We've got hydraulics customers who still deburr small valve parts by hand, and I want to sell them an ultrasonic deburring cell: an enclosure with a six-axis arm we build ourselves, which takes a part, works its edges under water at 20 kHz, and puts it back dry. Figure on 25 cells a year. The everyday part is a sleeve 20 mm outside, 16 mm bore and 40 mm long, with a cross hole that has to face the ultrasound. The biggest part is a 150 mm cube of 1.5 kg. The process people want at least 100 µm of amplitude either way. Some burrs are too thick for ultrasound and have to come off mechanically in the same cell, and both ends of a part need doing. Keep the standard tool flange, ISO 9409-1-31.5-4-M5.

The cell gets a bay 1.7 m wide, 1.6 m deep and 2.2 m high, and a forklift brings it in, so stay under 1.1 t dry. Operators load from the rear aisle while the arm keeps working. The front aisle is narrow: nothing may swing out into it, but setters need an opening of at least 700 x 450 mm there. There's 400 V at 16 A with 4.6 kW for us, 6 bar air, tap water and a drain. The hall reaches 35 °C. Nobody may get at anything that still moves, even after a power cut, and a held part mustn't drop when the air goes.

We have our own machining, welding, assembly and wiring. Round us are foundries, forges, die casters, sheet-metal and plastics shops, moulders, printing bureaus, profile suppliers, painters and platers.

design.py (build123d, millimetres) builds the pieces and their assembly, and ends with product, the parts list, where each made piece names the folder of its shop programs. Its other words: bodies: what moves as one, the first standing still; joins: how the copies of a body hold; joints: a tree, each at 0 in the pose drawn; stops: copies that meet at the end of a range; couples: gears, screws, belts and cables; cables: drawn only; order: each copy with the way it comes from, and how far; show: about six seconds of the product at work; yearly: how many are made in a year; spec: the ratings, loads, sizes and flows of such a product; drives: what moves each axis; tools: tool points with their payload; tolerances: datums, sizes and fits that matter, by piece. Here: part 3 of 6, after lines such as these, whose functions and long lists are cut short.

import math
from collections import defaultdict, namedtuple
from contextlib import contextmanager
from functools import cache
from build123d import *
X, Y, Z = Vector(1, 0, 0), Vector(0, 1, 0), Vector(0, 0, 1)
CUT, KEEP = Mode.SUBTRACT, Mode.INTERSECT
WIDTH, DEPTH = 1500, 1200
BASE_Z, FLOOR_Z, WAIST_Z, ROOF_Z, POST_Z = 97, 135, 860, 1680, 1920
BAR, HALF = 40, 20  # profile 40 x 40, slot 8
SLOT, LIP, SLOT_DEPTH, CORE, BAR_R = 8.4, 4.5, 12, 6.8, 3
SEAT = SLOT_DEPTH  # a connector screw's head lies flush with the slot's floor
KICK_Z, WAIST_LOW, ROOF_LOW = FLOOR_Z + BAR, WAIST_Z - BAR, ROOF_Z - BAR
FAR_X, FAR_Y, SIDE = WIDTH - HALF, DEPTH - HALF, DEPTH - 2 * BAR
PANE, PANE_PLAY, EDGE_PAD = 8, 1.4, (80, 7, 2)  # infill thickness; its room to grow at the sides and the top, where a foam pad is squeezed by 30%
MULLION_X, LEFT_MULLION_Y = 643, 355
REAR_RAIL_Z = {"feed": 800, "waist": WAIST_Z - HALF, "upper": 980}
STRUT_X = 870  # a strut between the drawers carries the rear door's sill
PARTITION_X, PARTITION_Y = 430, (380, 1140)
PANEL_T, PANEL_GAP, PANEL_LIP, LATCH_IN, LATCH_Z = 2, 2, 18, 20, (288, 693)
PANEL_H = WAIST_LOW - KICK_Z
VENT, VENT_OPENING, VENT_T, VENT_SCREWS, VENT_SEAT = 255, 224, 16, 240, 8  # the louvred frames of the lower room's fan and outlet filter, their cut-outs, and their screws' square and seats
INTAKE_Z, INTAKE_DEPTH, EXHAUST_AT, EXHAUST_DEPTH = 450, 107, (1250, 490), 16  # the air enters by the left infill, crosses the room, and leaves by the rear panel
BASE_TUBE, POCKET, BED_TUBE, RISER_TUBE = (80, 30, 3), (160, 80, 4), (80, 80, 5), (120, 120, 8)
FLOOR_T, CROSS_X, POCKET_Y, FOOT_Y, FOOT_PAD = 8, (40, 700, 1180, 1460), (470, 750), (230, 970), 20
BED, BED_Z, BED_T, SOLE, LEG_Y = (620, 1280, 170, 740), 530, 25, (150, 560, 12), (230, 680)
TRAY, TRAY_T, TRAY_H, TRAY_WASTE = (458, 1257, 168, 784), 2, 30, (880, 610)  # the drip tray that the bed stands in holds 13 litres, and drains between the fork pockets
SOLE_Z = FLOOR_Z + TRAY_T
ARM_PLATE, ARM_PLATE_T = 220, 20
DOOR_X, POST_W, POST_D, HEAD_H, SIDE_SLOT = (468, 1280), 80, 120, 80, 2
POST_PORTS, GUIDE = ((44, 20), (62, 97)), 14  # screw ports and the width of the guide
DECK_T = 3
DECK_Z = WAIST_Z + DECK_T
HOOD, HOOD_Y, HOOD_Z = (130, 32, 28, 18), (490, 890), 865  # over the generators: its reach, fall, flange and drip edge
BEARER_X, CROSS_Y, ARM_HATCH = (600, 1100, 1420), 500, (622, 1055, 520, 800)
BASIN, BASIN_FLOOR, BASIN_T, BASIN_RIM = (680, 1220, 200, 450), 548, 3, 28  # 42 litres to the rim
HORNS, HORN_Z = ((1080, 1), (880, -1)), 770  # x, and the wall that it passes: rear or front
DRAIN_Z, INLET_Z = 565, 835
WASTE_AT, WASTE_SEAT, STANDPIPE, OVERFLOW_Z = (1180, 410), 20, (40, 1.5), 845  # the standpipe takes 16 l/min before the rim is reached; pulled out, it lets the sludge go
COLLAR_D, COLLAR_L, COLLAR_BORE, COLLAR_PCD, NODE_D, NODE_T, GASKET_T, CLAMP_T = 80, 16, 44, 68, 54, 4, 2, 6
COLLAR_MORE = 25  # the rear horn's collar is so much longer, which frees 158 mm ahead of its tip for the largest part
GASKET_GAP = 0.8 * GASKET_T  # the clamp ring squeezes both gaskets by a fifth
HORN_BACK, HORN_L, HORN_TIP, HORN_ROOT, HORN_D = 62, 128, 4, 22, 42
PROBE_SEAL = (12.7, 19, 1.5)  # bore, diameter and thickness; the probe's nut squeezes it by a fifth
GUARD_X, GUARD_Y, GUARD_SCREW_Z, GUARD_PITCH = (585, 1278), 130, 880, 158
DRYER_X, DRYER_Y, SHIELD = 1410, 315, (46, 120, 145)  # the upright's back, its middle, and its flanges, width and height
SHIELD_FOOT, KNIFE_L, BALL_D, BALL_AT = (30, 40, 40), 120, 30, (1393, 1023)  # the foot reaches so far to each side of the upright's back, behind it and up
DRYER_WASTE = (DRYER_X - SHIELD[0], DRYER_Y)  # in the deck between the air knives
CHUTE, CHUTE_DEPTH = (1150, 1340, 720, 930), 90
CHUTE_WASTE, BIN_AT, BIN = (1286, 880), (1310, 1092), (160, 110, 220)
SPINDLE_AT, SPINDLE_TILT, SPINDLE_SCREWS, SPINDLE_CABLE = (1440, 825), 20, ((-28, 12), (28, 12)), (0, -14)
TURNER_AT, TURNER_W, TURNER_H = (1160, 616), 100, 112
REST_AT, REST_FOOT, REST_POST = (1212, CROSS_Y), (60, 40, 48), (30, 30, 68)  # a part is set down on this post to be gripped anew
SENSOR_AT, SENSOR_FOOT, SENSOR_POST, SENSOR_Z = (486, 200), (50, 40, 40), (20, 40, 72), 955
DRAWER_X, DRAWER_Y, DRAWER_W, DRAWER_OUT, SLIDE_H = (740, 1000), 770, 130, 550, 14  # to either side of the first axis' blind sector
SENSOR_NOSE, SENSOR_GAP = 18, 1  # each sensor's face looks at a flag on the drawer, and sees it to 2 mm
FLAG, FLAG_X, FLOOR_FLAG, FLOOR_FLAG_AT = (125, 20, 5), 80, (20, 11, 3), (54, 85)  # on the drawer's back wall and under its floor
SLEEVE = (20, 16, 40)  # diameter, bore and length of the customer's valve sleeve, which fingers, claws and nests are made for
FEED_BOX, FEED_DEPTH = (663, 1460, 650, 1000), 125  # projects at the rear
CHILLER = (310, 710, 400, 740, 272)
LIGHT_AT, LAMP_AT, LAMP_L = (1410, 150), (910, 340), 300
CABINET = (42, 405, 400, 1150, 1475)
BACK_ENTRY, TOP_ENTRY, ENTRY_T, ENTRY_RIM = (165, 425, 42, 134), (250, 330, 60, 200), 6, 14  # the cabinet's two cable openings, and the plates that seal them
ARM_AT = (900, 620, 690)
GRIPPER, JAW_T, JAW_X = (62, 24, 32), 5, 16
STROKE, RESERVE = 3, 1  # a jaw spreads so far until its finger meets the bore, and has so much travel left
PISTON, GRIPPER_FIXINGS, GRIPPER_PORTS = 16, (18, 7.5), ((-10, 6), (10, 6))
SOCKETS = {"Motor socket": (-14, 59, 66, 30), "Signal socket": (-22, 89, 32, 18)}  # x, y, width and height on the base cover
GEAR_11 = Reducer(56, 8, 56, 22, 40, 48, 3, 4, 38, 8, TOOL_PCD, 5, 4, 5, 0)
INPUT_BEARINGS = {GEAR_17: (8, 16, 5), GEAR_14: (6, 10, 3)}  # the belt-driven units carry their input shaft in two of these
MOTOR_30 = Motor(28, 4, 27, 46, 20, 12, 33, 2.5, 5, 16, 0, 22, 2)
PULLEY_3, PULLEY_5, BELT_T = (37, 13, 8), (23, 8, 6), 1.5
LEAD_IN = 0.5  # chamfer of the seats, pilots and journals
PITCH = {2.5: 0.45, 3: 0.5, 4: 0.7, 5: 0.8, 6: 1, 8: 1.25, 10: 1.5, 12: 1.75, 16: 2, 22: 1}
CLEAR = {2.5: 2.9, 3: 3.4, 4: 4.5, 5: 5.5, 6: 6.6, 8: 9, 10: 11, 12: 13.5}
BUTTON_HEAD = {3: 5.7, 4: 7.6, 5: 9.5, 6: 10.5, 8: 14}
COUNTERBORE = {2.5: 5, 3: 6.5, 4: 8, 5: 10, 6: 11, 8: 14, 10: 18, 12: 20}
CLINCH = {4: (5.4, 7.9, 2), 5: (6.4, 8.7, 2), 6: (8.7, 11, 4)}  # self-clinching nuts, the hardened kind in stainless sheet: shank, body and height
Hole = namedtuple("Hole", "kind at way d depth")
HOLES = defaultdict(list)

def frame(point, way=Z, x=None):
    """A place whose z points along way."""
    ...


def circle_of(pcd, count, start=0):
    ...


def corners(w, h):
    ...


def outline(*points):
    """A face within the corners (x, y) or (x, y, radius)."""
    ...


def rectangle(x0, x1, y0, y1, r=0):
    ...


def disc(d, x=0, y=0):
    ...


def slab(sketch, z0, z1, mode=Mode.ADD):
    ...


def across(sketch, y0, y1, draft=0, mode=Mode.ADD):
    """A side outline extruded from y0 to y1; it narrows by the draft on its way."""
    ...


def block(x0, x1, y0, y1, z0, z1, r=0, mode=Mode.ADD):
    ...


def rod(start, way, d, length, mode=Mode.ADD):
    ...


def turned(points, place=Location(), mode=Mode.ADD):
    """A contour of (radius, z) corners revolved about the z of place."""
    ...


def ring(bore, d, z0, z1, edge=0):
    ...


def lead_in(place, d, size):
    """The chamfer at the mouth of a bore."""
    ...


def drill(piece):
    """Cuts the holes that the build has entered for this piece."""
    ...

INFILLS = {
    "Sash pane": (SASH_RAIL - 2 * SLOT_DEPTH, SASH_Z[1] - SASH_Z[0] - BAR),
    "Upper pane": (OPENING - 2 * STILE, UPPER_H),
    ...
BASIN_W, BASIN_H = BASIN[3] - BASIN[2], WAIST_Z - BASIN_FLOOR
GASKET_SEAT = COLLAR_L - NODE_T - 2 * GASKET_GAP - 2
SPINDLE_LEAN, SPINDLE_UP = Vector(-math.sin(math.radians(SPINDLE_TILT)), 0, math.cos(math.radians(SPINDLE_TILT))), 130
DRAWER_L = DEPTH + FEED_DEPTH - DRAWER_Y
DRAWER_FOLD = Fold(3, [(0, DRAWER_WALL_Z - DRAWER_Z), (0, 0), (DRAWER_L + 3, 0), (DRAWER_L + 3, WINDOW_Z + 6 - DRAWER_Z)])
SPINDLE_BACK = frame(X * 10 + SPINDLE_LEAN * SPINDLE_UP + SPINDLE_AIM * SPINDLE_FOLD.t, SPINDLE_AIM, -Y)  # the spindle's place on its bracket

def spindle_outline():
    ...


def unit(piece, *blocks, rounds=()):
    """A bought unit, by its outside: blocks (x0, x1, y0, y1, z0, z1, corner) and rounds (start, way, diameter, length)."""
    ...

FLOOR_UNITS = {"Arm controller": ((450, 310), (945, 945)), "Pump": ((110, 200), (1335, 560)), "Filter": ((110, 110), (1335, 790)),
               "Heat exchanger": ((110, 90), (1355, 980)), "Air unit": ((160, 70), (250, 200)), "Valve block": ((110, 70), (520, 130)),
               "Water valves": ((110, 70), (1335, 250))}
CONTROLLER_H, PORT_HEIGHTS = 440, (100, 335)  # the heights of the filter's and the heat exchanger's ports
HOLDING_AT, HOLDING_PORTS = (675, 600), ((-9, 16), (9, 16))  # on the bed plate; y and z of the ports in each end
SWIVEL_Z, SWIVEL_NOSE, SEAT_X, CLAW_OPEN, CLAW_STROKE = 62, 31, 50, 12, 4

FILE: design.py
def make_lamp():
    """A row of LED lenses stands out of its underside."""
    return unit("Lamp", (-LAMP_L / 2, LAMP_L / 2, -18, 18, -20, 0, 6), rounds=[((x, 0, -20), -Z, 12, 5) for x in range(18 - LAMP_L // 2, LAMP_L // 2, 22)])


def make_spindle():
    with BuildPart() as part:
        slab(spindle_outline(), 0, 105)
        turned([(0, 105), (27, 105), (27, 114), (32, 114), (32, 128), (22, 138), (0, 138)])
        for way in (-1, 1):  # the collar's flats
            block(-33, 33, way * 29, way * 33, 114, 138, mode=CUT)
        block(-48, -43, -12, 9, 20, 85)  # the pad and the plate on its flank
        extrude(frame((-32, 30, 55), Vector(-4, 3, 0), Z) * rectangle(-25, 25, -10, 10, 2), 1, both=True)
        rod((0, 46, 90), -Y, 5, 4, CUT)
        for z, d, length in ((110, 12.1, 28), (110, 20.1, 5.1)):
            rod((0, 0, z), Z, d, length, CUT)
        drill("Spindle")
    return part.part


def make_spindle_nose():
    with BuildPart() as part:
        turned([(0, 110.05), (10, 110.05), (10, 115.05), (6, 115.05), (6, 138.5), (13, 138.5), (13, 156), (9, 164), (9, 172), (1.5, 173), (1.5, 182), (3, 183), (0, 192)])
    return part.part


SLIDE_L, SLIDE_PIN, SLIDE_STAGE = DRAWER_L - 5, DRAWER_OUT - 40, DRAWER_OUT / 2  # each of the two stages ends on a pin in a groove
SLIDE_START = DRAWER_L + DRAWER_FOLD.t - SLIDE_L  # the slide passes over the window's sill, and ends flush with the drawer's front


def slide_tee(foot, neck, z0, z1, z2, mode=Mode.ADD):
    across(outline((-foot, z0), (foot, z0), (foot, z1), (neck, z1), (neck, z2), (-neck, z2), (-neck, z1), (-foot, z1)), 0, SLIDE_L, mode=mode)


def slide_way(foot, neck, z0, z1):
    slide_tee(foot, neck, z0, z1, SLIDE_H, CUT)
    block(-2.5, 2.5, SLIDE_PIN, SLIDE_PIN + 8, z0, z0 + 1.5)


def slide_member(foot, neck, z0, z1, top):
    slide_tee(foot - 0.1, neck - 0.1, z0, z1 - 0.1, top)
    block(-3, 3, SLIDE_PIN - SLIDE_STAGE, SLIDE_PIN + 8, z0, z0 + 1.7, mode=CUT)


SLIDE_WAYS = ((22, 18, 3, 7), (13, 9.5, 6, 9.5))


def make_slide_track():
    with BuildPart() as part:
        block(-40, 40, 0, SLIDE_L, 0, 3)
        block(-26, 26, 0, SLIDE_L, 3, 11)
        slide_way(*SLIDE_WAYS[0])
        drill("Slide track")
    return part.part


def make_slide_middle():
    with BuildPart() as part:
        slide_member(*SLIDE_WAYS[0], 12.5)
        slide_way(*SLIDE_WAYS[1])
    return part.part


def make_slide_rail():
    with BuildPart() as part:
        slide_member(*SLIDE_WAYS[1], SLIDE_H)
        drill("Slide rail")
    return part.part


CHILLER_W, CHILLER_D, CHILLER_H = CHILLER[1] - CHILLER[0], CHILLER[3] - CHILLER[2], CHILLER[4]
GRILLE, CELL = (30, 369, 122, 254), 40


def make_chiller():
    """The case: a honeycomb grille over the plate of the controls in front; vents, screws and a grip in the side; a seam under the lid."""
    with BuildPart() as part:
        block(0, CHILLER_W, 0, CHILLER_D, 0, CHILLER_H, 5)
        block(2, CHILLER_W - 2, 2, CHILLER_D - 2, 8, CHILLER_H - 2, 3, CUT)
        with BuildSketch(mode=Mode.PRIVATE) as comb:
            with Locations(*[(GRILLE[1] - CELL * (k + 0.35 + row % 2 / 2 - 1), GRILLE[2] + 18 + row * CELL * math.sqrt(3) / 2) for row in range(4) for k in range(10)]):
                RegularPolygon(CELL / 2 - 2.5, 6, major_radius=False, rotation=30)
            add(rectangle(*GRILLE), mode=KEEP)
        across(comb.sketch, -1, 3, mode=CUT)
        for x in (-1, CHILLER_W - 3):
            block(x, x + 4, 175, 270, 165, 215, mode=CUT)
        for z in range(50, 230, 15):
            block(CHILLER_W - 3, CHILLER_W + 1, 30, 95, z, z + 3, mode=CUT)
        slab(rectangle(-1, CHILLER_W + 1, -1, CHILLER_D + 1) - rectangle(0.8, CHILLER_W - 0.8, 0.8, CHILLER_D - 0.8, 4.2), CHILLER_H - 13, CHILLER_H - 11.5, CUT)
        across(rectangle(8, 326, 24, 116, 3), 0, -1.5)
        across(rectangle(215, 319, 44, 110), 0, -2, mode=CUT)
        for y in (18, CHILLER_D - 18):
            for z in (25, CHILLER_H - 32):
                rod((CHILLER_W, y, z), X, 8, 2)
        extrude(Plane.YZ.offset(CHILLER_W) * (rectangle(169, 276, 159, 221, 4) - rectangle(175, 270, 165, 215)), 2, dir=X)
        rod((336, 0, 76), -Y, 16, 10)
        for x, d, length in ((20, 14, 12), (70, 16, 25), (110, 16, 25)):
            rod((x, 0, 45), -Y, d, length)
        rod((20, 3, 45), -Y, 8.4, 16, CUT)
        drill("Chiller")
    return part.part


def make_chiller_core():
    return unit("Chiller core", (6, CHILLER_W - 8, 22, CHILLER_D - 6, 8, CHILLER_H - 6, 0))


def make_chiller_gauge():
    return unit("Chiller gauge", rounds=[((106, 22, 163), -Y, 56, 18)])


def make_chiller_display():
    with BuildPart() as part:
        block(219, 315, -6, 0, 48, 106)
        across(rectangle(250, 286, 84, 100), -6, -5, mode=CUT)
        for x in (238, 257, 276, 295):
            rod((x, -6, 62), -Y, 10, 1)
    return part.part


LIGHT_D, LIGHT_FOOT, LENS_H = 37, 42, 36


def make_light_foot():
    with BuildPart() as part:
        turned([(0, 0), (24, 0), (24, 10), (8, 12), (8, LIGHT_FOOT - 10), (LIGHT_D / 2, LIGHT_FOOT - 8), (LIGHT_D / 2, LIGHT_FOOT), (0, LIGHT_FOOT)])
        drill("Light foot")
    return part.part


def make_light_tier(height):
    with BuildPart() as part:
        rod((0, 0, 0), Z, LIGHT_D, height)
    return part.part


CABINET_D, CABINET_W, CABINET_H = CABINET[1] - CABINET[0], CABINET[3] - CABINET[2], CABINET[4]
FAN_AT, MAINS_AT = (125, 700), (200, 620)
CABINET_PIN, CABINET_HINGE_Z, OUTLET_Z = (-28, CABINET_W - 3), (250, 1250), 1290
PLATE_STUDS, PLATE_STAND = [(y, z) for y in (60, CABINET_W - 60) for z in (170, 1380)], 15


def make_cabinet():
    """Its open side looks to -x. Cables leave through sealed plates in its back and its top."""
    with BuildPart() as part:
        block(0, CABINET_D, 0, CABINET_W, 0, CABINET_H)
        block(2, CABINET_D - 2, 2, CABINET_W - 2, 2, CABINET_H - 2, mode=CUT)
        block(-1, 3, 25, CABINET_W - 25, 70, CABINET_H - 30, mode=CUT)
        block(CABINET_D - 3, CABINET_D + 1, *BACK_ENTRY, mode=CUT)
        block(*TOP_ENTRY, CABINET_H - 3, CABINET_H + 1, 10, CUT)
        block(FAN_AT[0] - 58, FAN_AT[0] + 58, -1, 3, FAN_AT[1] - 58, FAN_AT[1] + 58, mode=CUT)
        for x, z in ((47, 1082), (125, 1082), (83, 822)):
            rod((x, 0, z), -Y, 12, 2)
        for z in CABINET_HINGE_Z:
            block(CABINET_PIN[0], 0, CABINET_W - 4, CABINET_W, z - 25, z)
            rod((*CABINET_PIN, z), -Z, 10, 25)
            rod((*CABINET_PIN, z), Z, 6, 20)
        for y, z in PLATE_STUDS:
            rod((CABINET_D - 2, y, z), -X, 20, PLATE_STAND)
        drill("Cabinet")
    return part.part


def make_cabinet_door():
    with BuildPart() as part:
        block(-22, 0, 5, CABINET_W - 5, 50, CABINET_H - 10)
        block(-18, 1, 7, CABINET_W - 7, 52, CABINET_H - 12, mode=CUT)
        for z in (400, 1100):
            rod((-22, 45, z), -X, 28, 6)
        for z in CABINET_HINGE_Z:
            block(CABINET_PIN[0], -21, CABINET_W - 14, CABINET_W - 6, z, z + 25)
            rod((*CABINET_PIN, z), Z, 10, 25)
            rod((*CABINET_PIN, z), Z, 6.1, 21, CUT)
        for z in range(OUTLET_Z, OUTLET_Z + 120, 10):  # the louvres by which the fan's air leaves
            block(-23, -17, 420, 600, z, z + 4, mode=CUT)
        drill("Cabinet door")
    return part.part


DIN_Z = (1150, 850)


def make_mounting_plate():
    with BuildPart() as part:
        block(0, CABINET_W - 80, 0, 1250, 0, 3)
        for y in DIN_Z:  # top hat rails, 35 x 7.5
            extrude(Plane.YZ.offset(20) * Pos(y - 150, 3) * outline((-13.5, 0), (13.5, 0), (13.5, 6.5), (17.5, 6.5), (17.5, 7.5), (-17.5, 7.5), (-17.5, 6.5), (-13.5, 6.5)), CABINET_W - 120, dir=X)
        drill("Mounting plate")
    return part.part


# Width, height and depth of each device on the cabinet's rails, its rail and its place along it
DEVICES = {"Breaker": ((72, 90, 70), 0, 60), "Branch breakers": ((108, 90, 70), 0, 154), "Power supply": ((60, 125, 120), 0, 248), "Controller": ((130, 100, 75), 0, 358), "Service router": ((45, 100, 90), 0, 470),
           "Pump relay": ((18, 90, 70), 0, 507), "Safety relay": ((45, 100, 115), 1, 100), "Standstill monitor": ((22.5, 100, 115), 1, 150), "Contactor": ((45, 85, 95), 1, 200), "Terminals": ((280, 55, 48), 1, 425), "Spindle drive": ((50, 110, 60), 1, 600)}


def make_device(piece):
    w, h, d = DEVICES[piece][0]
    with BuildPart() as part:
        block(-w / 2, w / 2, -h / 2, h / 2, 4, 0.7 * d)
        block(-w / 2, w / 2, -h / 4, h / 4, 0.7 * d, d)
        block(-w / 2, w / 2, -13.6, 13.6, 4, 7.5, mode=CUT)
        block(-w / 2, w / 2, -17.5, 17.5, 6.5, 7.5, mode=CUT)
    return part.part


def make_filter_fan():
    with BuildPart() as part:
        block(-75, 75, -75, 75, 0, 12, 10)
        block(-56, 56, -56, 56, -45, 0, 6)
        for y in range(-58, 60, 14):
            block(-58, 58, y, y + 6, 5, 12, mode=CUT)
        drill("Filter fan")
    return part.part


def vent(piece, depth):
    """A louvred frame over a filter mat; its body passes the wall."""
    body, slots = VENT_OPENING / 2 - 1, VENT_OPENING // 2 - 4
    with BuildPart() as part:
        block(-VENT / 2, VENT / 2, -VENT / 2, VENT / 2, 0, VENT_T, 6)
        block(-body, body, -body, body, -depth, 0, 6)
        for y in range(-slots, slots, 16):
            block(-slots, slots, y, y + 10, 4, VENT_T, mode=CUT)
        drill(piece)
    return part.part


def make_intake_fan():
    return vent("Intake fan", INTAKE_DEPTH)


def make_outlet_filter():
    return vent("Outlet filter", EXHAUST_DEPTH)


# ================================================================ Bought units of the arm
# A reducer's z runs from its mounting face toward its output; a motor's from its flange along its shaft.

def cup(gear):
    """Radius and depth of the flexspline."""
    return round(min(0.34 * gear.body, gear.out / 2 - 6 if gear.body == gear.d else gear.out / 2 - 1), 1), round(gear.flange + 0.35 * (gear.height - gear.flange), 1)


def seal_width(gear):
    return 2 if gear.body < gear.d else 0.6


def flat_shaft(d):
    return disc(d) - rectangle(d / 2 - 0.5, d, -d, d)


def plug_start(gear):
    """The wave generator's plug begins clear of the back plate, and of the input bearing in it."""
    return max(0, INPUT_BEARINGS[gear][2] - gear.spigot_l if gear in INPUT_BEARINGS else 0) + 0.1


def make_circular_spline(piece, gear, motor=None):
    """Its back plate holds an input bearing, or centres the motor by its pilot."""
    hub, (r, _), pilot = INPUT_BEARINGS[gear][1] / 2 if gear in INPUT_BEARINGS else gear.shaft / 2 + 3.1, cup(gear), gear.spigot / 2 - 0.015
    with BuildPart() as part:
        turned([(hub, -gear.spigot_l), (pilot - 0.5, -gear.spigot_l), (pilot, 0.5 - gear.spigot_l), (pilot, 0), (gear.d / 2, 0), (gear.d / 2, gear.flange), (r + 0.1, gear.flange), (r + 0.1, 0), (hub, 0)])
        if motor:
            rod((0, 0, -gear.spigot_l), Z, motor.pilot, motor.pilot_l + 0.5, CUT)
            lead_in(frame((0, 0, -gear.spigot_l), -Z), motor.pilot, LEAD_IN)
        else:
            ring(2 * hub, 2 * hub + 4, -1, plug_start(gear) - 0.1)
        drill(piece)
    return part.part


def make_output_bearing(piece, gear):
    inner, seal, outer, top = gear.out / 2 + 0.02, gear.out / 2 + seal_width(gear), gear.body / 2 - 0.015, gear.height - 3
    with BuildPart() as part:
        turned([(inner, gear.flange), (outer, gear.flange), (outer, top - 0.5), (outer - 0.5, top), (seal, top), (seal, top - 2.5), (inner, top - 2.5)])
        drill(piece)
    return part.part


def make_output_seal(gear):
    with BuildPart() as part:
        ring(gear.out - 0.03, gear.out + 2 * seal_width(gear), gear.height - 5.5, gear.height - 3)
    return part.part


def make_flexspline(piece, gear):
    (r, deep), bore, out = cup(gear), gear.bore / 2, gear.out / 2 - 0.015
    with BuildPart() as part:
        turned([(bore, gear.height), (out - 0.4, gear.height), (out, gear.height - 0.4), (out, gear.flange + 0.1), (r, gear.flange + 0.1), (r, 0.1), (r - 0.8, 0.1), (r - 0.8, deep), (bore, deep)])
        if gear is GEAR_11:
            rod((0, 0, gear.height), -Z, 20, 4, CUT)
        if gear in INPUT_BEARINGS:
            rod((0, 0, deep), Z, INPUT_BEARINGS[gear][1], INPUT_BEARINGS[gear][2], CUT)
        drill(piece)
    return part.part


def make_wave_generator(piece, gear):
    """Its hub takes the motor's shaft."""
    (r, deep), hub, back = cup(gear), gear.shaft / 2 + 3, 0.5 - gear.spigot_l
    with BuildPart() as part:
        turned([(0, back), (hub, back), (hub, 0.1), (r - 0.9, 0.1), (r - 0.9, gear.flange), (hub, gear.flange), (hub, deep - 0.1), (0, deep - 0.1)])
        slab(flat_shaft(gear.shaft + 0.02), back, deep, CUT)
        drill(piece)
    return part.part


def make_input_shaft(gear, tail):
    """A wave generator on a shaft of its own, with a journal to each side of it and a tail for the pulley."""
    (r, deep), (bore, _, width), start = cup(gear), INPUT_BEARINGS[gear], plug_start(gear)
    journal, hub = bore / 2 - 0.01, bore / 2 + 1.5
    with BuildPart() as part:
        turned([(0, -gear.spigot_l), (journal, -gear.spigot_l), (journal, start), (r - 0.9, start), (r - 0.9, gear.flange), (hub, gear.flange), (hub, deep - 0.1),
                (journal, deep - 0.1), (journal, deep + width - 0.2), (0, deep + width - 0.2)])
        slab(flat_shaft(gear.shaft), -gear.spigot_l - tail, -gear.spigot_l)
    return part.part


def rotor_d(motor):
    return max(round(0.5 * motor.d), motor.shaft + 6)


def make_stator(piece, motor):
    with BuildPart() as part:
        slab(rectangle(*(motor.square / 2 * k for k in (-1, 1, -1, 1))) & disc(motor.pcd + 2 * motor.screw - 0.5), -motor.flange, 0)
        rod((0, 0, -motor.flange), -Z, motor.d, motor.stator - motor.flange)
        if motor.pilot:
            ring(motor.shaft + 6.4, motor.pilot - 0.02, -1, motor.pilot_l, 0.4)
        rod((0, 0, 0), -Z, motor.shaft + 0.06, motor.stator, CUT)
        rod((0, 0, -8), -Z, rotor_d(motor) + 0.6, motor.stator - 14, CUT)
        drill(piece)
    return part.part


def make_rotor(motor):
    back = motor.stator + motor.brake + motor.resolver - (0 if motor.bore else 2.5)
    with BuildPart() as part:
        slab(flat_shaft(motor.shaft), 0, motor.shaft_l)
        rod((0, 0, 0), -Z, motor.shaft, back)
        rod((0, 0, -8.05), -Z, rotor_d(motor), motor.stator - 14.1)
        rod((0, 0, -motor.stator - motor.brake / 2 + 1), -Z, rotor_d(motor), 2)  # the brake's disc
        if motor.bore:
            rod((0, 0, motor.shaft_l), -Z, motor.bore, back + motor.shaft_l, CUT)
    return part.part


def make_brake(motor):
    with BuildPart() as part:
        ring(motor.shaft + 0.5, round(0.88 * motor.d), -motor.stator - motor.brake, -motor.stator)
        rod((0, 0, -motor.stator - motor.brake / 2 + 1.2), -Z, rotor_d(motor) + 1, 2.4, CUT)
    return part.part


def motor_sockets(motor):
    """The mouths of the keyed sockets for the power lead and for the resolver's; those of the smallest motor open to the back."""
    top = -motor.stator - motor.brake
    return [frame((7.5, y, top - motor.resolver + 2), -Z, Y) if motor is MOTOR_30 else frame((motor.d / 2 - 2, y, top - motor.resolver / 2), X, Y) for y in (-4.5, 4.5)]


def make_resolver(motor):
    top = -motor.stator - motor.brake
    with BuildPart() as part:
        rod((0, 0, top), -Z, rotor_d(motor) + 6, motor.resolver)
        slab(rectangle(0, motor.d, -9, 9) & disc(motor.d), top - motor.resolver, top)
        for mouth in motor_sockets(motor):
            extrude(mouth * Pos(0, 0, -2) * outline((-3, -3), (3, -3), (3, 3), (-1.5, 3), (-3, 1.5)), 5, dir=Plane(mouth).z_dir, mode=CUT)
        rod((0, 0, top), -Z, motor.shaft + 0.5, motor.resolver - (0 if motor.bore else 2), CUT)
    return part.part


def make_bearing_ring(bearing, outer):
    bore, d, width = bearing
    race = bore + 0.32 * (d - bore)
    with BuildPart() as part:
        ring(*((race + 0.36, d) if outer else (bore, race)), 0, width, 0.3)
    return part.part


def make_pulley(piece, pulley):
    d, width, bore = pulley
    with BuildPart() as part:
        turned([(0, 0), (d / 2 + 2, 0), (d / 2 + 2, 0.8), (d / 2, 0.8), (d / 2, width - 0.8), (d / 2 + 2, width - 0.8), (d / 2 + 2, width), (0, width)])
        slab(flat_shaft(bore + 0.02), 0, width, CUT)
        drill(piece)
    return part.part


def make_belt(pulley, centres):
    d, width, _ = pulley
    with BuildPart() as part:
        with BuildSketch(Plane.XY.offset(1)):
            with Locations((centres / 2, 0)):
                SlotCenterToCenter(centres, d + 2 * BELT_T)
                SlotCenterToCenter(centres, d, mode=CUT)
        extrude(amount=width - 2)
    return part.part


def make_clinch_nut(d):
    shank, body, height = CLINCH[d]
    with BuildPart() as part:
        turned([(d / 2, -0.9), (shank / 2, -0.9), (shank / 2, 0), (body / 2, 0), (body / 2, height), (d / 2, height)])
    return part.part


def snap_neck(d, wall):
    """A slotted neck that points to -z, with a barb behind a wall of that thickness."""
    r = d / 2 - 0.05
    turned([(r - 0.9, 0), (r, 0), (r, -wall - 0.1), (r + 0.45, -wall - 0.1), (r - 0.4, -wall - 2), (r - 0.9, -wall - 2)])
    for angle in (0, 45, 90, 135):
        slab(Rot(0, 0, angle) * rectangle(-d, d, -0.6, 0.6), -wall - 2, 0, CUT)


def make_bushing(d, wall, bore, height=1.5):
    with BuildPart() as part:
        snap_neck(d, wall)
        ring(bore, d + 4, 0, height)
    return part.part


def make_cable_gland():
    with BuildPart() as part:
        snap_neck(20, DECK_T)
        with BuildSketch():
            RegularPolygon(13.5, 6, major_radius=False)
        extrude(amount=16)
        turned([(0, 16), (13, 16), (13, 26, 8), (0, 26)])
        rod((0, 0, 0), Z, 7.2, 26, CUT)
    return part.part


def make_blanking_plug():
    with BuildPart() as part:
        snap_neck(38, 4.5)
        turned([(0, 1.5), (21, 1), (21, 0), (0, 0)])
    return part.part


def make_arm_socket(piece):
    w, h = SOCKETS[piece][2:]
    with BuildPart() as part:
        block(-w / 2 - 10, w / 2 + 10, -h / 2, h / 2, 0, 3, 3)
        block(-w / 2, w / 2, -h / 2, h / 2, 3, 26, 5)
        block(4 - w / 2, w / 2 - 4, 4 - h / 2, h / 2 - 4, -12, 0, 2)
        drill(piece)
    return part.part


def make_battery():
    return unit("Battery", (-36, 36, -9, 9, 0, 3, 2), (-26, 26, -9, 9, 3, 17, 3))


def make_gripper():
    w, d, h = GRIPPER
    with BuildPart() as part:
        block(-w / 2, w / 2, -d / 2, d / 2, 0, h, 2)
        for way in (-1, 1):
            rod((way * 2, 0, JAW_X), X * way, PISTON + 0.1, 14 + RESERVE, CUT)
            rod((way * 16, 0, JAW_X), X * way, 7.1, w, CUT)
            rod((way * 18, 0, JAW_X + 10), X * way, 4.1, w, CUT)
            for y, z in corners(d - 8, h - 7):  # screws of the end caps
                rod((way * w / 2, y, h / 2 + z), X * way, 4, 1.2)
        for x in (-22, -8, 8, 22):
            rod((x, 0, h), Z, 5.5, 1.2)
        for x, z, size in ((-19, 8, 4), (19, 8, 4), (0, 26, 3), (-12, 4, 2.5), (12, 4, 2.5)):
            rod((x, -d / 2, z), Y, size, 2, CUT)
        drill("Gripper")
    return part.part


def make_gripper_jaw():
    face = GRIPPER[0] / 2 + STROKE
    with BuildPart() as part:
        block(face, face + JAW_T, -11, 11, JAW_X - 10, JAW_X + 10)
        block(face, face + JAW_T, -5, 5, JAW_X, JAW_X + 14)
        rod((10, 0, JAW_X), X, PISTON, 6)
        rod((16, 0, JAW_X), X, 7, face - 16)
        rod((22, 0, JAW_X + 10), X, 4, face - 22)
        drill("Gripper jaw")
    return part.part


# ================================================================ The build: helpers

PLACES, WHERE, BODY_OF, STEP_OF, NUT_STEPS = defaultdict(list), {}, {}, {}, {}
JOINS, ORDER = [], []
open_lists = [ORDER]


def xyz(vector):
    return tuple(round(c, 4) + 0.0 for c in Vector(vector))


def point(place, *local):
    return (place * Pos(*local)).position


def way_of(place, local=Z):
    return point(place, local) - place.position


def piece_of(copy):
    return copy.rpartition("-")[0]


def put(piece, place, body="frame"):
    """Places a copy, and gives its name."""
    PLACES[piece].append(place)
    copy = f"{piece}-{len(PLACES[piece])}"
    WHERE[copy], BODY_OF[copy] = place, body
    return copy


def step(copies, way, travel, **more):
    """The copies come in from that way."""
    entry = {"put": list(copies), "from": xyz(Vector(way).normalized()), "travel": travel, **more} if way else {"put": list(copies), **more}
    open_lists[-1].append(entry)
    STEP_OF.update({copy: (open_lists[-1], entry) for copy in copies})


def fit(piece, place, way=None, travel=50, body="frame", **more):
    step([copy := put(piece, place, body)], way, travel, **more)
    return copy


@contextmanager
def group(name, way, travel=0, **more):
    """What is fitted inside is built aside, and then comes in as one."""
    open_lists.append([])
    yield
    steps = open_lists.pop()
    open_lists[-1].append({"group": name, "steps": steps})
    step(["@" + name], way, travel, **more)


def join(kind, copy, *others):
    JOINS.extend([copy, other, kind] for other in others)


def hole(copy, kind, place, d, depth):
    """Enters a hole for the copy's piece; place is its mouth, with z outward."""
    local = WHERE[copy].inverse() * place
    entry = Hole(kind, tuple(round(c, 3) + 0.0 for c in local.position), xyz(way_of(local)), d, round(depth, 3))
    holes = HOLES[piece_of(copy)]
    same = [old for old in holes if old[:4] == entry[:4]]
    holes[:] = [old for old in holes if old not in same] + [max(same + [entry])]


def tap(copy, place, d, reach, wall=0):
    """A tapped hole for a thread that enters by reach: blind, or through a wall."""
    hole(copy, "tap through" if wall else "tap", place, d, wall or math.ceil(2 * (reach + 1.6 * PITCH[d])) / 2)


def twist_in(place):
    return {"turn": {"at": xyz(place.position), "axis": xyz(way_of(place)), "angle": 90}}


def hammer_nut(host, place):
    """It goes into the host's slot as soon as the host is in place."""
    place = frame(place.position, way_of(place), way_of(WHERE[host]))
    copy = put("Hammer nut", place, BODY_OF[host])
    steps, entry = STEP_OF[host]
    steps.insert(steps.index(entry) + 1, {"put": [copy], "from": xyz(way_of(place)), "travel": 10, **twist_in(place)})


def clinch_nut(host, place, d, wall):
    """It is pressed into the far side of the sheet before the sheet is fitted."""
    hole(host, "drill", place, CLINCH[d][0], wall)
    if host not in NUT_STEPS:
        steps, entry = STEP_OF[host]
        NUT_STEPS[host], entry["put"] = [{"put": [host]}], [f"@{host} with nuts"]
        steps.insert(steps.index(entry), {"group": f"{host} with nuts", "steps": NUT_STEPS[host]})
    copy = put(f"Clinch nut M{d}", place * frame((0, 0, -wall), -Z), BODY_OF[host])
    NUT_STEPS[host].append({"put": [copy], "from": xyz(-way_of(place)), "travel": 5})
    join("press", copy, host)

def screws(kind, d, length, heads, through, into, sink=0, wall=0, nut=False, access=None, past=None, travel=0, path=None, clear=0):
    """Screws whose heads bear at the places heads, pass (copy, thickness) of through, and enter into: tapped, by a nut in its slot, or by a clinch nut if it is thin.
    sink: depth of the counterbore; access: (height above the head, wall) of a hole for the head; past: (copy, wall) that the tip passes; clear: a wider hole."""
    copies, wide = [], COUNTERBORE[d] if kind == "Cap" else math.ceil(BUTTON_HEAD[d] + 0.4)
    for head in heads:
        grip = 0
        if sink and kind == "Countersunk":
            hole(through[0][0], "pin", head * Pos(0, 0, sink), round(2.24 * d + 2.6), sink - 0.5)
        elif sink:
            hole(through[0][0], "sink", head * Pos(0, 0, sink), wide, sink)
        if access:
            hole(through[0][0], "drill", head * Pos(0, 0, access[0]), wide, access[1])
        for copy, thickness in through:
            hole(copy, "drill", head * Pos(0, 0, -grip), clear or CLEAR[d], thickness)
            grip += thickness
        if kind == "Countersunk":
            hole(through[0][0], "cone", head, round(2.24 * d, 2), 1.12 * d)
        if nut:
            hammer_nut(into, head * Pos(0, 0, -grip))
        elif 0 < wall < 0.8 * d:
            clinch_nut(into, head * Pos(0, 0, -grip), d, wall)
        else:
            tap(into, head * Pos(0, 0, -grip), d, length - grip, wall)
        if past:
            hole(past[0], "drill", head * Pos(0, 0, -grip - wall), CLEAR[d], past[1])
        copies.append(put(f"{kind} screw M{d}x{length}", head, BODY_OF[into]))
    if path:
        step(copies, None, 0, path=path)
    else:
        step(copies, way_of(heads[0]), travel or length + sink + (access[0] if access else 0) + 2)
    return copies


def screw_in(piece, place, into, d, length, wall=0):
    """A fitting with a thread of its own."""
    if d in CLINCH and 0 < wall < 0.8 * d:
        clinch_nut(into, place, d, wall)
    else:
        tap(into, place, d, length, wall)
    return fit(piece, place, way_of(place), length + 2, BODY_OF[into])


def bushing(host, place, d, wall, piece=None, aside=()):
    """A lined hole for a cable or hose; aside: the moves that bring the bushing over it."""
    hole(host, "drill", place, d, wall)
    join("snap", fit(piece or f"Cable bushing {d}x{wall}", place, path=[xyz(way_of(place) * 80), *aside]), host)


def waste(host, place, wall):
    """An outlet under a floor of sheet."""
    hole(host, "drill", place * Pos(0, 0, wall), 46.3, wall)
    join("weld", copy := fit("Waste", place, -Z, 10), host)
    return copy


def earth_lug(host, place, **how):
    """A screw of its own for the protective earth, on a face scraped bare."""
    lug = fit("Earth lug", place, way_of(place), 10)
    screws("Button", 6, 10, [place * Pos(0, 0, 1)], [(lug, 1)], host, **how)
    return place


def stop_box(place, host):
    step([box := put("Stop box", place), put("Stop knob", place)], way_of(place), 20)
    screws("Cap", 5, 16, spots(place, [(0, -34), (0, 34)], 11), [(box, 11)], host, 17)


def facing(way, *points):
    return [frame(p, way) for p in points]


def spots(place, points, z=0):
    return [place * Pos(x, y, z) for x, y in points]


def lying(start, way, out=-Y):
    """The place of a profile that runs from start along way, with its closed face toward out."""
    return frame(start, way, way.cross(out))


def connect(rail, butt, at, way):
    """A screw through the rail into the core of the profile that butts against it at "at"."""
    screws("Countersunk", 8, 45, facing(way, Vector(at) + way * (BAR - SEAT)), [(rail, BAR - SEAT)], butt, SEAT)


def brace(corner, a, on_a, b, on_b, piece="Angle bracket", way=None):
    """A bracket in a corner: one leg runs along a, on the profile on_a, the other along b."""
    corner, reach = Vector(corner), 22 if piece == "Angle bracket" else 45
    copy = fit(piece, frame(corner, a.cross(b), a), way or a + b, 100)
    for along, up, host in ((a, b, on_a), (b, a, on_b)):
        screws("Button", 6, 16, facing(up, corner + along * reach + up * 7), [(copy, 7)], host, nut=True, travel=55)
    return copy


def pane(piece, centre, normal, way, travel, body="frame"):
    place, (w, h) = frame(Vector(centre) - normal * (PANE / 2), normal, Z.cross(normal)), INFILLS[piece]
    with group(piece.lower(), way, travel):
        copy = fit(piece, place, body=body)
        for out, size in ((X, w), (-X, w), (Y, h)):
            edge = place * frame(out * (size / 2 + SLOT_DEPTH - PANE_PLAY) + Z * (PANE / 2), out, Z)
            join("glue", fit("Edge pad", edge, way_of(edge), 5, body), copy)


# ================================================================ The build: base, bed and what stands under the deck

TUBE_W, TUBE_H, TUBE_WALL = BASE_TUBE
TUBE_Z = BASE_Z + TUBE_H / 2
front_tube = fit("Front base tube", frame((0, TUBE_W / 2, TUBE_Z), X, Y))
cross_tubes = [fit(piece, frame((x, TUBE_W, TUBE_Z), Y, X), Z) for piece, x in zip(("Left base tube", "Cross base tube", "Cross base tube", "Right base tube"), CROSS_X)]
rear_tube = fit("Rear base tube", frame((0, DEPTH - TUBE_W / 2, TUBE_Z), X, Y), Y)
join("weld", front_tube, *cross_tubes)
join("weld", rear_tube, *cross_tubes)
for y in POCKET_Y:
    join("weld", fit("Fork pocket", frame((0, y, BASE_Z - POCKET[1] / 2), X, Y), -Z), *cross_tubes)
pads = []
for tube_copy, x in ((cross_tubes[0], CROSS_X[0]), (cross_tubes[3], CROSS_X[3])):
    for y in FOOT_Y:
        pads.append(fit("Foot pad", Pos(x, y, BASE_Z - FOOT_PAD), -Z))
        join("weld", pads[-1], tube_copy)
        hole(tube_copy, "drill", frame((x, y, BASE_Z), -Z), 18, TUBE_WALL)
floor = fit("Floor plate", Pos(0, 0, FLOOR_Z - FLOOR_T), Z)
join("weld", floor, front_tube, rear_tube, *cross_tubes)  # stitch welds from below
for k, pad in enumerate(pads, 1):
    x, y, z = WHERE[pad].position
    tap(pad, frame((x, y, z), -Z), 16, FOOT_PAD, FOOT_PAD)
    with group(f"foot {k}", -Z, 35):
        fit("Levelling foot", Pos(x, y, 0))
        fit("Foot nut", Pos(x, y, z - 14.8), Z, 50)

for piece, ((w, _), at) in FLOOR_UNITS.items():
    copy = fit(piece, Pos(*at, FLOOR_Z), Z, 700)
    screws("Button", 6, 10, spots(WHERE[copy], [(-w / 2 - 12, 0), (w / 2 + 12, 0)], 4), [(copy, 4)], floor, wall=FLOOR_T)

join("rests", fit("Chip bin", Pos(*BIN_AT, FLOOR_Z), Z, 400), floor)
leak_sensor = fit("Leak sensor", Pos(1385, 380, FLOOR_Z), Z, 20)
screws("Cap", 4, 12, spots(WHERE[leak_sensor], [(0, -16), (0, 16)], 6), [(leak_sensor, 6)], floor, 6, FLOOR_T)

AIR_ENTRY, WATER_ENTRIES, OVERFLOW_EXIT = (115, 200), ((1300, 140), (1370, 140)), (1290, 345)
for at in (AIR_ENTRY, *WATER_ENTRIES):
    bushing(floor, Pos(*at, FLOOR_Z), 20, FLOOR_T)
bushing(floor, Pos(*OVERFLOW_EXIT, FLOOR_Z), 38, FLOOR_T)
floor_earth = earth_lug(floor, Pos(600, 1000, FLOOR_Z), wall=FLOOR_T)

with group("drip tray", Z, 600):
    tray = fit("Drip tray", frame((TRAY[0], TRAY[2], FLOOR_Z), Z, Y))
    join("weld", tray, *[fit("Tray end", frame((x, TRAY[2], FLOOR_Z), X, Y), way, 20) for x, way in ((TRAY[0] - TRAY_T, -X), (TRAY[1], X))])  # TIG, watertight
    tray_waste = waste(tray, Pos(*TRAY_WASTE, FLOOR_Z), TRAY_T)
hole(floor, "drill", Pos(*TRAY_WASTE, FLOOR_Z), 66, FLOOR_T)

with group("bed", Z, 600):
    soles = [fit("Bed sole", Pos(CROSS_X[1], sum(LEG_Y) / 2, SOLE_Z))]
    legs = [fit("Bed leg", Pos(CROSS_X[1], y, SOLE_Z + SOLE[2]), Z) for y in LEG_Y]
    braces = [fit("Bed brace", frame((CROSS_X[1] + BED_TUBE[0] / 2, y, 330), X, Y), X) for y in LEG_Y]
    legs += [fit("Bed leg", Pos(CROSS_X[2], y, SOLE_Z + SOLE[2]), X) for y in LEG_Y]
    soles.append(fit("Bed sole", Pos(CROSS_X[2], sum(LEG_Y) / 2, SOLE_Z), -Z))
    bed = fit("Bed plate", Pos(BED[0], BED[2], BED_Z - BED_T), Z)
    riser = fit("Arm riser", Pos(*ARM_AT[:2], BED_Z), Z)
    arm_plate = fit("Arm plate", Pos(*ARM_AT[:2], ARM_AT[2] - ARM_PLATE_T), Z)
    for k in (0, 1):
        join("weld", soles[k], *legs[2 * k:2 * k + 2])
        join("weld", braces[k], *legs[k::2])
    join("weld", bed, *legs, riser)
    join("weld", arm_plate, riser)
for sole in soles:  # the soles and their screws are bedded in sealant
    screws("Cap", 8, 25, spots(WHERE[sole], corners(120, 300), SOLE[2]), [(sole, SOLE[2]), (tray, TRAY_T)], floor, wall=FLOOR_T, path=[[0, 0, 60], [0, -800, 0]])
holding_valve = fit("Holding valve", Pos(*HOLDING_AT, BED_Z), Z, 20)
screws("Cap", 4, 16, spots(WHERE[holding_valve], [(0, -21), (0, 21)], 8), [(holding_valve, 8)], bed, 16)

with group("basin", Z, 400):
    trough = fit("Basin trough", frame((BASIN[0], BASIN[2], BASIN_FLOOR), Z, Y))
    basin_walls = {-1: trough, 1: fit("Basin back", WHERE[trough], Z, 20)}
    basin_y = (BASIN[2] + BASIN[3]) / 2
    ends = [fit("Basin end", frame((x, basin_y, BED_Z), Z, way), way) for x, way in ((BASIN[0], -X), (BASIN[1], X))]
    join("weld", trough, basin_walls[1], *ends)  # TIG, watertight
    join("weld", basin_walls[1], *ends)
    basin_waste = waste(trough, Pos(*WASTE_AT, BASIN_FLOOR - BASIN_T), BASIN_T)
    ports = [(end, WHERE[end] * frame((BASIN_T, 0, z - BED_Z), X)) for end in ends for z in (INLET_Z, DRAIN_Z)]
    for end, place in ports:
        hole(end, "drill", place, 13, BASIN_T)
    for end, place in ports[2:]:
        join("weld", fit("Hose nipple", place, way_of(place), 10), end)
    collars = []
    for x, way in HORNS:
        place = frame((x, basin_y + way * (BASIN_W / 2 + BASIN_T), HORN_Z), Y * way, X)
        hole(basin_walls[way], "drill", place, COLLAR_BORE + 6.3, BASIN_T)
        collars.append(fit("Long horn collar" if way > 0 else "Horn collar", place, Y * way, 10))
        join("weld", collars[-1], basin_walls[way])
    for end, place in ports[:2]:
        fit("Probe seal", place * Pos(0, 0, -0.1 * PROBE_SEAL[2]), way_of(place), 10)
        fit("Basin probe", place * Pos(0, 0, 0.8 * PROBE_SEAL[2]), way_of(place), 30)
        fit("Probe nut", place * Pos(0, 0, -BASIN_T - 10.8), -way_of(place), 25)
    converters = []
    for collar, (_, way) in zip(collars, HORNS):
        place = WHERE[collar] * Pos(0, 0, COLLAR_MORE * (way > 0))
        out, node = way_of(place), place * Pos(0, 0, GASKET_SEAT + GASKET_GAP)
        fit("Horn guard", place, out, 55)
        fit("Node gasket", place * Pos(0, 0, GASKET_SEAT + (GASKET_GAP - GASKET_T) / 2), out, 15)
        horn = fit("Horn", node, out, 150)
        hole(horn, "pin", node * frame((HORN_D / 2, 0, HORN_BACK - 12), X), 6, 5)  # for the pin spanner
        fit("Node gasket", node * Pos(0, 0, NODE_T + (GASKET_GAP - GASKET_T) / 2), out, 70)
        clamp = fit("Clamp ring", place * Pos(0, 0, COLLAR_L), out, 70)
        screws("Cap", 5, 12, spots(WHERE[clamp], circle_of(COLLAR_PCD, 4, 45), CLAMP_T), [(clamp, CLAMP_T)], collar)
        converters.append(screw_in("Converter", frame(point(node, 0, 0, NODE_T + HORN_BACK), out, -Z), horn, 10, 12))
    basin_earth = earth_lug(ends[0], WHERE[ends[0]] * frame((BASIN_T, BASIN_W / 2 + 18, 170), X, -Y), wall=BASIN_T)
for end in ends:
    screws("Cap", 8, 20, spots(WHERE[end], [(27, -110), (27, 110)], BASIN_T), [(end, BASIN_T)], bed, wall=BED_T)
join("rests", fit("Standpipe", WHERE[basin_waste] * Pos(0, 0, -WASTE_SEAT), Z, 350), basin_waste)


# ================================================================ The build: frame

def anchor(post, tube_copy, rail, *points):
    """A screw from inside the base tube, through floor plate and bottom rail, into the post's core."""
    through = [(tube_copy, TUBE_WALL), (floor, FLOOR_T)] + [(rail, BAR)] * bool(rail)
    screws("Cap", 8, 70 if rail else 25, facing(-Z, *[(x, y, FLOOR_Z - FLOOR_T - TUBE_WALL) for x, y in points]), through, post, access=(TUBE_H - TUBE_WALL, TUBE_WALL))


KICK, WAIST, TOP = FLOOR_Z + HALF, WAIST_Z - HALF, ROOF_Z - HALF  # the rails' centre lines
with group("partition", Z, 1600):
    near, far = PARTITION_Y
    partition_posts = [fit("Partition post", lying((PARTITION_X, near, FLOOR_Z), Z))]
    partition_rails = [fit("Partition rail", lying((PARTITION_X, near + HALF, z), Y, X), Y) for z in (WAIST, ROOF_LOW - HALF)]
    pane("Partition wall", (PARTITION_X, (near + far) / 2, (WAIST_Z + ROOF_LOW - BAR) / 2), X, Y, 760)
    partition_posts.append(fit("Partition post", lying((PARTITION_X, far, FLOOR_Z), Z, Y), Y))
    for rail in partition_rails:
        z = WHERE[rail].position.Z
        connect(partition_posts[0], rail, (PARTITION_X, near + HALF, z), -Y)
        connect(partition_posts[1], rail, (PARTITION_X, far - HALF, z), Y)
screws("Cap", 8, 25, facing(-Z, (PARTITION_X, near, FLOOR_Z - FLOOR_T)), [(floor, FLOOR_T)], partition_posts[0])
anchor(partition_posts[1], rear_tube, None, (PARTITION_X, far))
frame_earth = earth_lug(partition_posts[0], frame((PARTITION_X + HALF, near, 400), X, -Y), nut=True)
for y in (620, 800):
    generator = fit("Generator", frame((PARTITION_X + HALF, y, WAIST), X, Y), X, 20)
    screws("Button", 6, 12, spots(WHERE[generator], [(-40, 0), (40, 0)], 3), [(generator, 3)], partition_rails[0], nut=True)
drip_cover = fit("Drip cover", WHERE["Arm controller-1"] * Pos(0, 0, CONTROLLER_H), Z, 20)
screws("Button", 6, 10, spots(WHERE[drip_cover], corners(400, 260), 2), [(drip_cover, 2)], "Arm controller-1")

rear_bottom = fit("Rear bottom rail", lying((0, FAR_Y, KICK), X, Y), Z)
left_end, right_end = MULLION_X - HALF, MULLION_X + HALF
with group("rear wall", Z, 60):
    mullion = fit("Rear mullion", lying((MULLION_X, FAR_Y, KICK_Z), Z))
    left_rails = [fit(piece, lying((BAR, FAR_Y, REAR_RAIL_Z[level]), X), -X) for piece, level in (("Rear waist rail", "waist"), ("Rear upper rail", "upper"))]
    for rail in left_rails:
        connect(mullion, rail, (left_end, FAR_Y, WHERE[rail].position.Z), X)
    right_rails = [fit("Rear long rail", lying((right_end, FAR_Y, REAR_RAIL_Z["feed"]), X), X)]
    connect(mullion, right_rails[0], (right_end, FAR_Y, REAR_RAIL_Z["feed"]), -X)
    strut = fit("Sill strut", lying((STRUT_X, FAR_Y, REAR_RAIL_Z["feed"] + HALF), Z), Z)
    right_rails.append(fit("Rear long rail", lying((right_end, FAR_Y, REAR_RAIL_Z["upper"]), X), Z))
    for rail, way in zip(right_rails, (-Z, Z)):
        connect(rail, strut, Vector(STRUT_X, FAR_Y, WHERE[rail].position.Z) - way * HALF, way)
    for piece, z in (("Rear left infill", KICK_Z), ("Rear strip infill", WAIST_Z), ("Rear upper infill", REAR_RAIL_Z["upper"] + HALF)):
        pane(piece, ((BAR + left_end) / 2, FAR_Y, z + INFILLS[piece][1] / 2), Y, -X, 620)
    rear_posts = [fit(piece, lying((x, FAR_Y, KICK_Z), Z, out), out) for piece, x, out in (("Rear left post", HALF, -X), ("Rear right post", FAR_X, X))]
    for post, rails, x, way in ((rear_posts[0], left_rails, BAR, -X), (rear_posts[1], right_rails, WIDTH - BAR, X)):
        for rail in rails:
            connect(post, rail, (x, FAR_Y, WHERE[rail].position.Z), way)
for post in (*rear_posts, mullion):
    anchor(post, rear_tube, rear_bottom, tuple(WHERE[post].position)[:2])

front_bottom = fit("Front bottom rail", lying((0, HALF, KICK), X), Z)
left_bottom = fit("Left bottom rail", lying((HALF, BAR, KICK), Y, -X), Z)
right_bottom = fit("Right bottom rail", lying((FAR_X, BAR, KICK), Y, X), Z)
for rail, tube_copy, x, ys in ((left_bottom, cross_tubes[0], HALF, (1080,)), (right_bottom, cross_tubes[3], FAR_X, (120, 600, 1080))):
    screws("Countersunk", 8, 40, facing(Z, *[(x, y, KICK_Z - SEAT) for y in ys]), [(rail, BAR - SEAT)], floor, SEAT, FLOOR_T, past=(tube_copy, TUBE_WALL))
lower_posts = [fit("Lower post", lying((x, HALF, KICK_Z), Z, out), Z) for x, out in ((HALF, -Y), (FAR_X, X))]
lower_mullion = fit("Lower mullion", lying((DOOR_X[0] - BAR, HALF, KICK_Z), Z), Z)
left_mullion = fit("Left mullion", lying((HALF, LEFT_MULLION_Y, KICK_Z), Z, -X), Z)
for post, x in zip(lower_posts, (HALF, FAR_X)):
    anchor(post, front_tube, front_bottom, (x, HALF))
anchor(lower_mullion, front_tube, front_bottom, (DOOR_X[0] - HALF, HALF), (DOOR_X[0] - POST_W + HALF, HALF))
anchor(left_mullion, cross_tubes[0], left_bottom, (HALF, LEFT_MULLION_Y))
bay_y = (BAR + LEFT_MULLION_Y - HALF) / 2
pane("Left infill", (HALF, bay_y, KICK_Z + PANEL_H / 2), X, Z, 1500)

with group("front", Z, 60):
    waist = fit("Front waist rail", lying((0, HALF, WAIST), X))
    upper_posts = [fit("Upper post", lying((x, HALF, WAIST_Z), Z, out), Z) for x, out in ((HALF, -Y), (FAR_X, X))]
    door_posts = [fit(piece, Pos(x, 0, WAIST_Z), Z) for piece, x in zip(("Left door post", "Right door post"), DOOR_X)]
    for post, x in zip(upper_posts + door_posts, (HALF, FAR_X, DOOR_X[0] - POST_PORTS[0][0], DOOR_X[1] + POST_PORTS[0][0])):
        connect(waist, post, (x, HALF, WAIST_Z), -Z)
for post, x, way in ((lower_posts[0], BAR, X), (lower_mullion, DOOR_X[0], X), (lower_posts[1], WIDTH - BAR, -X)):
    brace((x, HALF, WAIST_LOW), way, waist, -Z, post)
left_waist = fit("Left waist rail", lying((HALF, BAR, WAIST), Y, -X), Z)
connect(left_mullion, left_waist, (HALF, LEFT_MULLION_Y - HALF, WAIST), Y)
brace((BAR, BAR, WAIST), X, waist, Y, left_waist)

with group("deck bearers", None, path=[[0, 0, 45], [0, -50, 0], [0, 0, 100]]):
    cross_bearer = fit("Cross bearer", lying((BEARER_X[0] + HALF, CROSS_Y, WAIST), X))
    middle_bearer = fit("Middle bearer", lying((BEARER_X[1], CROSS_Y + HALF, WAIST), Y, X), Y)
    connect(cross_bearer, middle_bearer, (BEARER_X[1], CROSS_Y + HALF, WAIST), -Y)
left_bearer = fit("Left bearer", lying((BEARER_X[0], BAR, WAIST), Y, X), -X, 30)
right_bearer = fit("Right bearer", lying((BEARER_X[2], BAR, WAIST), Y, X), Y, DEPTH)
connect(left_rails[0], left_bearer, (BEARER_X[0], DEPTH - BAR, WAIST), Y)
connect(left_bearer, cross_bearer, (BEARER_X[0] + HALF, CROSS_Y, WAIST), -X)
connect(right_bearer, cross_bearer, (BEARER_X[2] - HALF, CROSS_Y, WAIST), X)
for bearer, x in ((middle_bearer, BEARER_X[1]), (right_bearer, BEARER_X[2])):
    screws("Countersunk", 6, 35, facing(Z, (x, FAR_Y, WAIST_Z - SEAT - 1)), [(bearer, BAR - SEAT - 1)], right_rails[0], SEAT + 1, nut=True)
brace((BEARER_X[0] + HALF, BAR, WAIST), X, waist, Y, left_bearer)
brace((BEARER_X[2] - HALF, BAR, WAIST), -X, waist, Y, right_bearer, way=Vector(-1, 3, 0))
right_waist = fit("Side rail", lying((FAR_X, BAR, WAIST), Y, X), X)
for post, y, way in ((lower_posts[1], BAR, Y), (rear_posts[1], DEPTH - BAR, -Y)):
    brace((FAR_X, y, WAIST_LOW), way, right_waist, -Z, post)
hood = fit("Generator hood", Pos(PARTITION_X + PANE / 2, 0, HOOD_Z), Z, 80)
screws("Button", 5, 10, [WHERE[hood] * frame((2, y, 17), X) for y in (HOOD_Y[0] + 30, sum(HOOD_Y) / 2, HOOD_Y[1] - 30)], [(hood, 2)], "Partition wall-1", wall=PANE)

# ================================================================ The build: deck, stations and feed box

with group("deck", Z, 1100):
    with group("chute", None):
        chute = fit("Chip chute", Pos(CHUTE[0], CHUTE[2], WAIST_Z))
        cheeks = [fit("Chute cheek", frame(((CHUTE[0] + CHUTE[1]) / 2 + 1, y, WAIST_Z), Z, way), way) for y, way in ((CHUTE[2], -Y), (CHUTE[3], Y))]
        join("weld", chute, *cheeks)
        waste(chute, Pos(*CHUTE_WASTE, WAIST_Z - CHUTE_DEPTH), 2)
    deck = fit("Deck", Pos(0, 0, WAIST_Z), Z)
    dryer_waste = waste(deck, Pos(*DRYER_WASTE, WAIST_Z), DECK_T)
    screws("Button", 5, 8, facing(Z, *[(x, y, DECK_Z) for x in (CHUTE[0] - 16, CHUTE[1] + 16) for y in range(CHUTE[2] + 21, CHUTE[3], 56)]), [(deck, DECK_T)], chute, wall=2)
    for chute_cheek in cheeks:
        screws("Button", 5, 8, spots(WHERE[chute_cheek], [(16, y) for y in (-65, 0, 65)], DECK_T), [(deck, DECK_T)], chute_cheek, wall=2)
for bearer, points in ((left_bearer, [(BEARER_X[0], y) for y in (100, 440, 840, 1120)]), (middle_bearer, [(BEARER_X[1], y) for y in range(580, 1121, 90)]),
                       (right_bearer, [(BEARER_X[2], y) for y in (150, 450, 720, 930, 1120)]), (cross_bearer, [(x, CROSS_Y) for x in range(720, 1351, 90)])):
    screws("Button", 6, 12, spots(Pos(0, 0, DECK_Z), points), [(deck, DECK_T)], bearer, nut=True)
for way, basin_wall in basin_walls.items():
    screws("Button", 6, 12, spots(Pos(0, basin_y + way * (BASIN_W / 2 + 17), DECK_Z), [(x, 0) for x in (760, 980, 1160)]), [(deck, DECK_T)], basin_wall, wall=BASIN_T)
for end in ends:
    screws("Button", 6, 12, spots(WHERE[end], [(17, -70), (17, 70)], DECK_Z - BED_Z), [(deck, DECK_T)], end, wall=BASIN_T)
DECK_HOLES = {"spindle": (1380, 980), "sensor": (492, 260), "swivel": (1250, 598), "grip": (1250, 622), "dryer": (1315, 420), "front dryer": (1315, 215)}  # for cables and hoses
for name, at in DECK_HOLES.items():
    bushing(deck, Pos(*at, DECK_Z), *((20, DECK_T, "Cable gland") if name == "spindle" else (14, DECK_T)))


def on_deck(piece, place, points, t):
    copy = fit(piece, place, Z)
    screws("Button", 5, 12 if t > 3 else 10, spots(place, points, t), [(copy, t)], deck, wall=DECK_T)
    return copy


place = frame((GUARD_X[0], GUARD_Y + 2, DECK_Z), Z, Y)
guard_angle = on_deck("Guard angle", place, [(22, -y) for y in (75, 345, 615)], 3)
guard = fit("Splash guard", place, -Y, 20)
screws("Button", 6, 10, facing(-Y, *[(GUARD_X[0] + 49 + k * GUARD_PITCH, GUARD_Y, GUARD_SCREW_Z) for k in range(5)]), [(guard, 2)], guard_angle, wall=3)

shield_rear = DRYER_Y + SHIELD[1] / 2
with group("dryer", Z, 30):
    shield = fit("Dryer shield", frame((DRYER_X, DRYER_Y, DECK_Z), -Y, X))
    shield_foot = fit("Shield foot", frame((DRYER_X, shield_rear, DECK_Z), Z, Y), Y)
    join("weld", shield, shield_foot)  # TIG
    knives = []
    for way in (-Y, Y):
        knives.append(fit("Air nozzle", frame((DRYER_X - SHIELD[0] - 2, DRYER_Y + way.Y * SHIELD[1] / 2, DECK_Z + 4), way, Z.cross(way)), way))
        screws("Button", 4, 8, [WHERE[knives[-1]] * frame((-8 * way.Y, y, -2), -Z) for y in (30, 90)], [(shield, 2)], knives[-1])  # the slit stands clear of the flange's end
    ball = fit("Ball nozzle", frame((BALL_AT[0], shield_rear, BALL_AT[1]), Y, -X), Y)
    screws("Button", 4, 8, [WHERE[ball] * frame((0, y, -2), -Z) for y in (-28, -44)], [(shield, 2)], ball)
screws("Button", 6, 16, facing(Z, (BEARER_X[2], shield_rear + 28, DECK_Z + 3)), [(shield_foot, 3), (deck, DECK_T)], right_bearer, nut=True)
screws("Button", 5, 10, facing(Z, (DRYER_X - 20, shield_rear + 28, DECK_Z + 3)), [(shield_foot, 3)], deck, wall=DECK_T)
with group("rest", Z, 30):
    rest_foot = fit("Rest foot", Pos(*REST_AT, DECK_Z))
    rest_post = fit("Rest post", Pos(*REST_AT, DECK_Z + REST_FOOT[2]), Z)
    hole(rest_post, "pin", WHERE[rest_post] * Pos(0, 0, REST_POST[2]), SLEEVE[0] + 1, 15)
    screws("Cap", 6, 20, facing(-Z, (*REST_AT, DECK_Z + REST_FOOT[2] - 10)), [(rest_foot, 10)], rest_post, REST_FOOT[2] - 10)
screws("Cap", 6, 20, spots(WHERE[rest_foot], [(-22, 0), (22, 0)], 7), [(rest_foot, 7), (deck, DECK_T)], cross_bearer, REST_FOOT[2] - 7, nut=True)
spindle_bracket = on_deck("Spindle bracket", Pos(*SPINDLE_AT, DECK_Z), [(-60, -25), (-60, 25)], 5)
place = WHERE[spindle_bracket] * SPINDLE_BACK
step([spindle := put("Spindle", place), burr := put("Spindle nose", place, "burr")], SPINDLE_LEAN, 100)
screws("Cap", 6, 16, [place * frame((x, y, -5), -Z) for x, y in SPINDLE_SCREWS], [(spindle_bracket, 5)], spindle)
hole(spindle_bracket, "drill", place * Pos(*SPINDLE_CABLE, 0), 18, 5)

turner_legs = [on_deck("Turner leg", frame((*TURNER_AT, DECK_Z), Z, way), [(-69, -30), (-69, 30)], 3) for way in (Y, -Y)]
place = WHERE[turner_legs[0]] * Pos(0, 0, TURNER_H - 10)
claws = [put("Turning claw", place * Pos(0, 0, SWIVEL_Z) * Rot(turn, 0, 0) * Pos(0, 0, -SWIVEL_Z), body) for turn, body in ((0, "left claw"), (180, "right claw"))]
step([turner := put("Turning unit", place), turning_head := put("Turning head", place, "swivel"), *claws], Z, 50)
for leg in turner_legs:
    screws("Button", 5, 10, spots(WHERE[leg], [(-36, -30), (-36, 30)], TURNER_H - 6), [(turner, 4)], leg, wall=3)

with group("sensor", Z, 30):
    sensor_foot = fit("Sensor foot", Pos(SENSOR_AT[0] + (SENSOR_FOOT[0] - SENSOR_POST[0]) / 2, SENSOR_AT[1], DECK_Z))
    sensor_post = fit("Sensor post", Pos(*SENSOR_AT, DECK_Z + SENSOR_FOOT[2]), Z)
    screws("Cap", 5, 20, [WHERE[sensor_post] * frame((0, y, -12), -Z) for y in (-11, 11)], [(sensor_foot, 12)], sensor_post, SENSOR_FOOT[2] - 12)
    place = frame((SENSOR_AT[0] - SENSOR_POST[0] / 2, SENSOR_AT[1], SENSOR_Z), X, Y)
    hole(sensor_post, "drill", place * Pos(0, 0, SENSOR_POST[0]), 22.5, SENSOR_POST[0])
    laser_sensor = fit("Laser sensor", place, -X, 55)
    fit("Panel nut", place * Pos(0, 0, SENSOR_POST[0]), X, 35)
screws("Cap", 5, 20, spots(WHERE[sensor_foot], [(15, -11), (15, 11)], 12), [(sensor_foot, 12)], deck, SENSOR_FOOT[2] - 12, DECK_T)


def drawer_sensor(face, way, up, host, wall):
    """Its face lies at that point and looks along way; up points away from the host."""
    place = frame(Vector(face) - way * SENSOR_NOSE - up * 6, up, way.cross(up))
    copy = fit("Drawer sensor", place, up, 20)
    screws("Cap", 4, 12, spots(place, [(0, -10), (0, 2)], 6), [(copy, 6)], host, 6, wall)
    return copy


# A drawer's bolt passes its floor when it is in, with half a millimetre of play, and enters its long rail when it is out.
# The flag under its floor then faces the sensor on the deck, or the flag on its back wall lies under the sensor beside the window.
slides, rails, in_sensors, out_sensors, drawer_locks, drawer_bolts = [], [], [], [], [], []
INWARD = [math.copysign(1, ARM_AT[0] - x) for x in DRAWER_X]  # the sensors stand on the inner side of each drawer, the lock on the outer
FEED_WALL, FLAG_MIDDLE = DEPTH + FEED_DEPTH - PANEL_T, FLAG_X + 10 - FLAG[0] / 2
for k, (x, inward) in enumerate(zip(DRAWER_X, INWARD), 1):
    place = Pos(x, DRAWER_Y, DECK_Z)
    seat = place * Pos(0, SLIDE_START, 0)
    slides.append(put("Slide middle", seat, f"slide {k}"))
    step([track := put("Slide track", seat), slides[-1], rail := put("Slide rail", seat, f"drawer {k}")], Y, DRAWER_OUT + 40)
    screws("Button", 5, 10, spots(place, [(x, y) for x in (-33, 33) for y in (70, 205, 340)], 3), [(track, 3)], deck, wall=DECK_T)
    rails.append(rail)
    in_sensors.append(drawer_sensor(point(place, inward * FLOOR_FLAG_AT[0], FLOOR_FLAG_AT[1] - SENSOR_GAP, 6), Y, Z, deck, DECK_T))
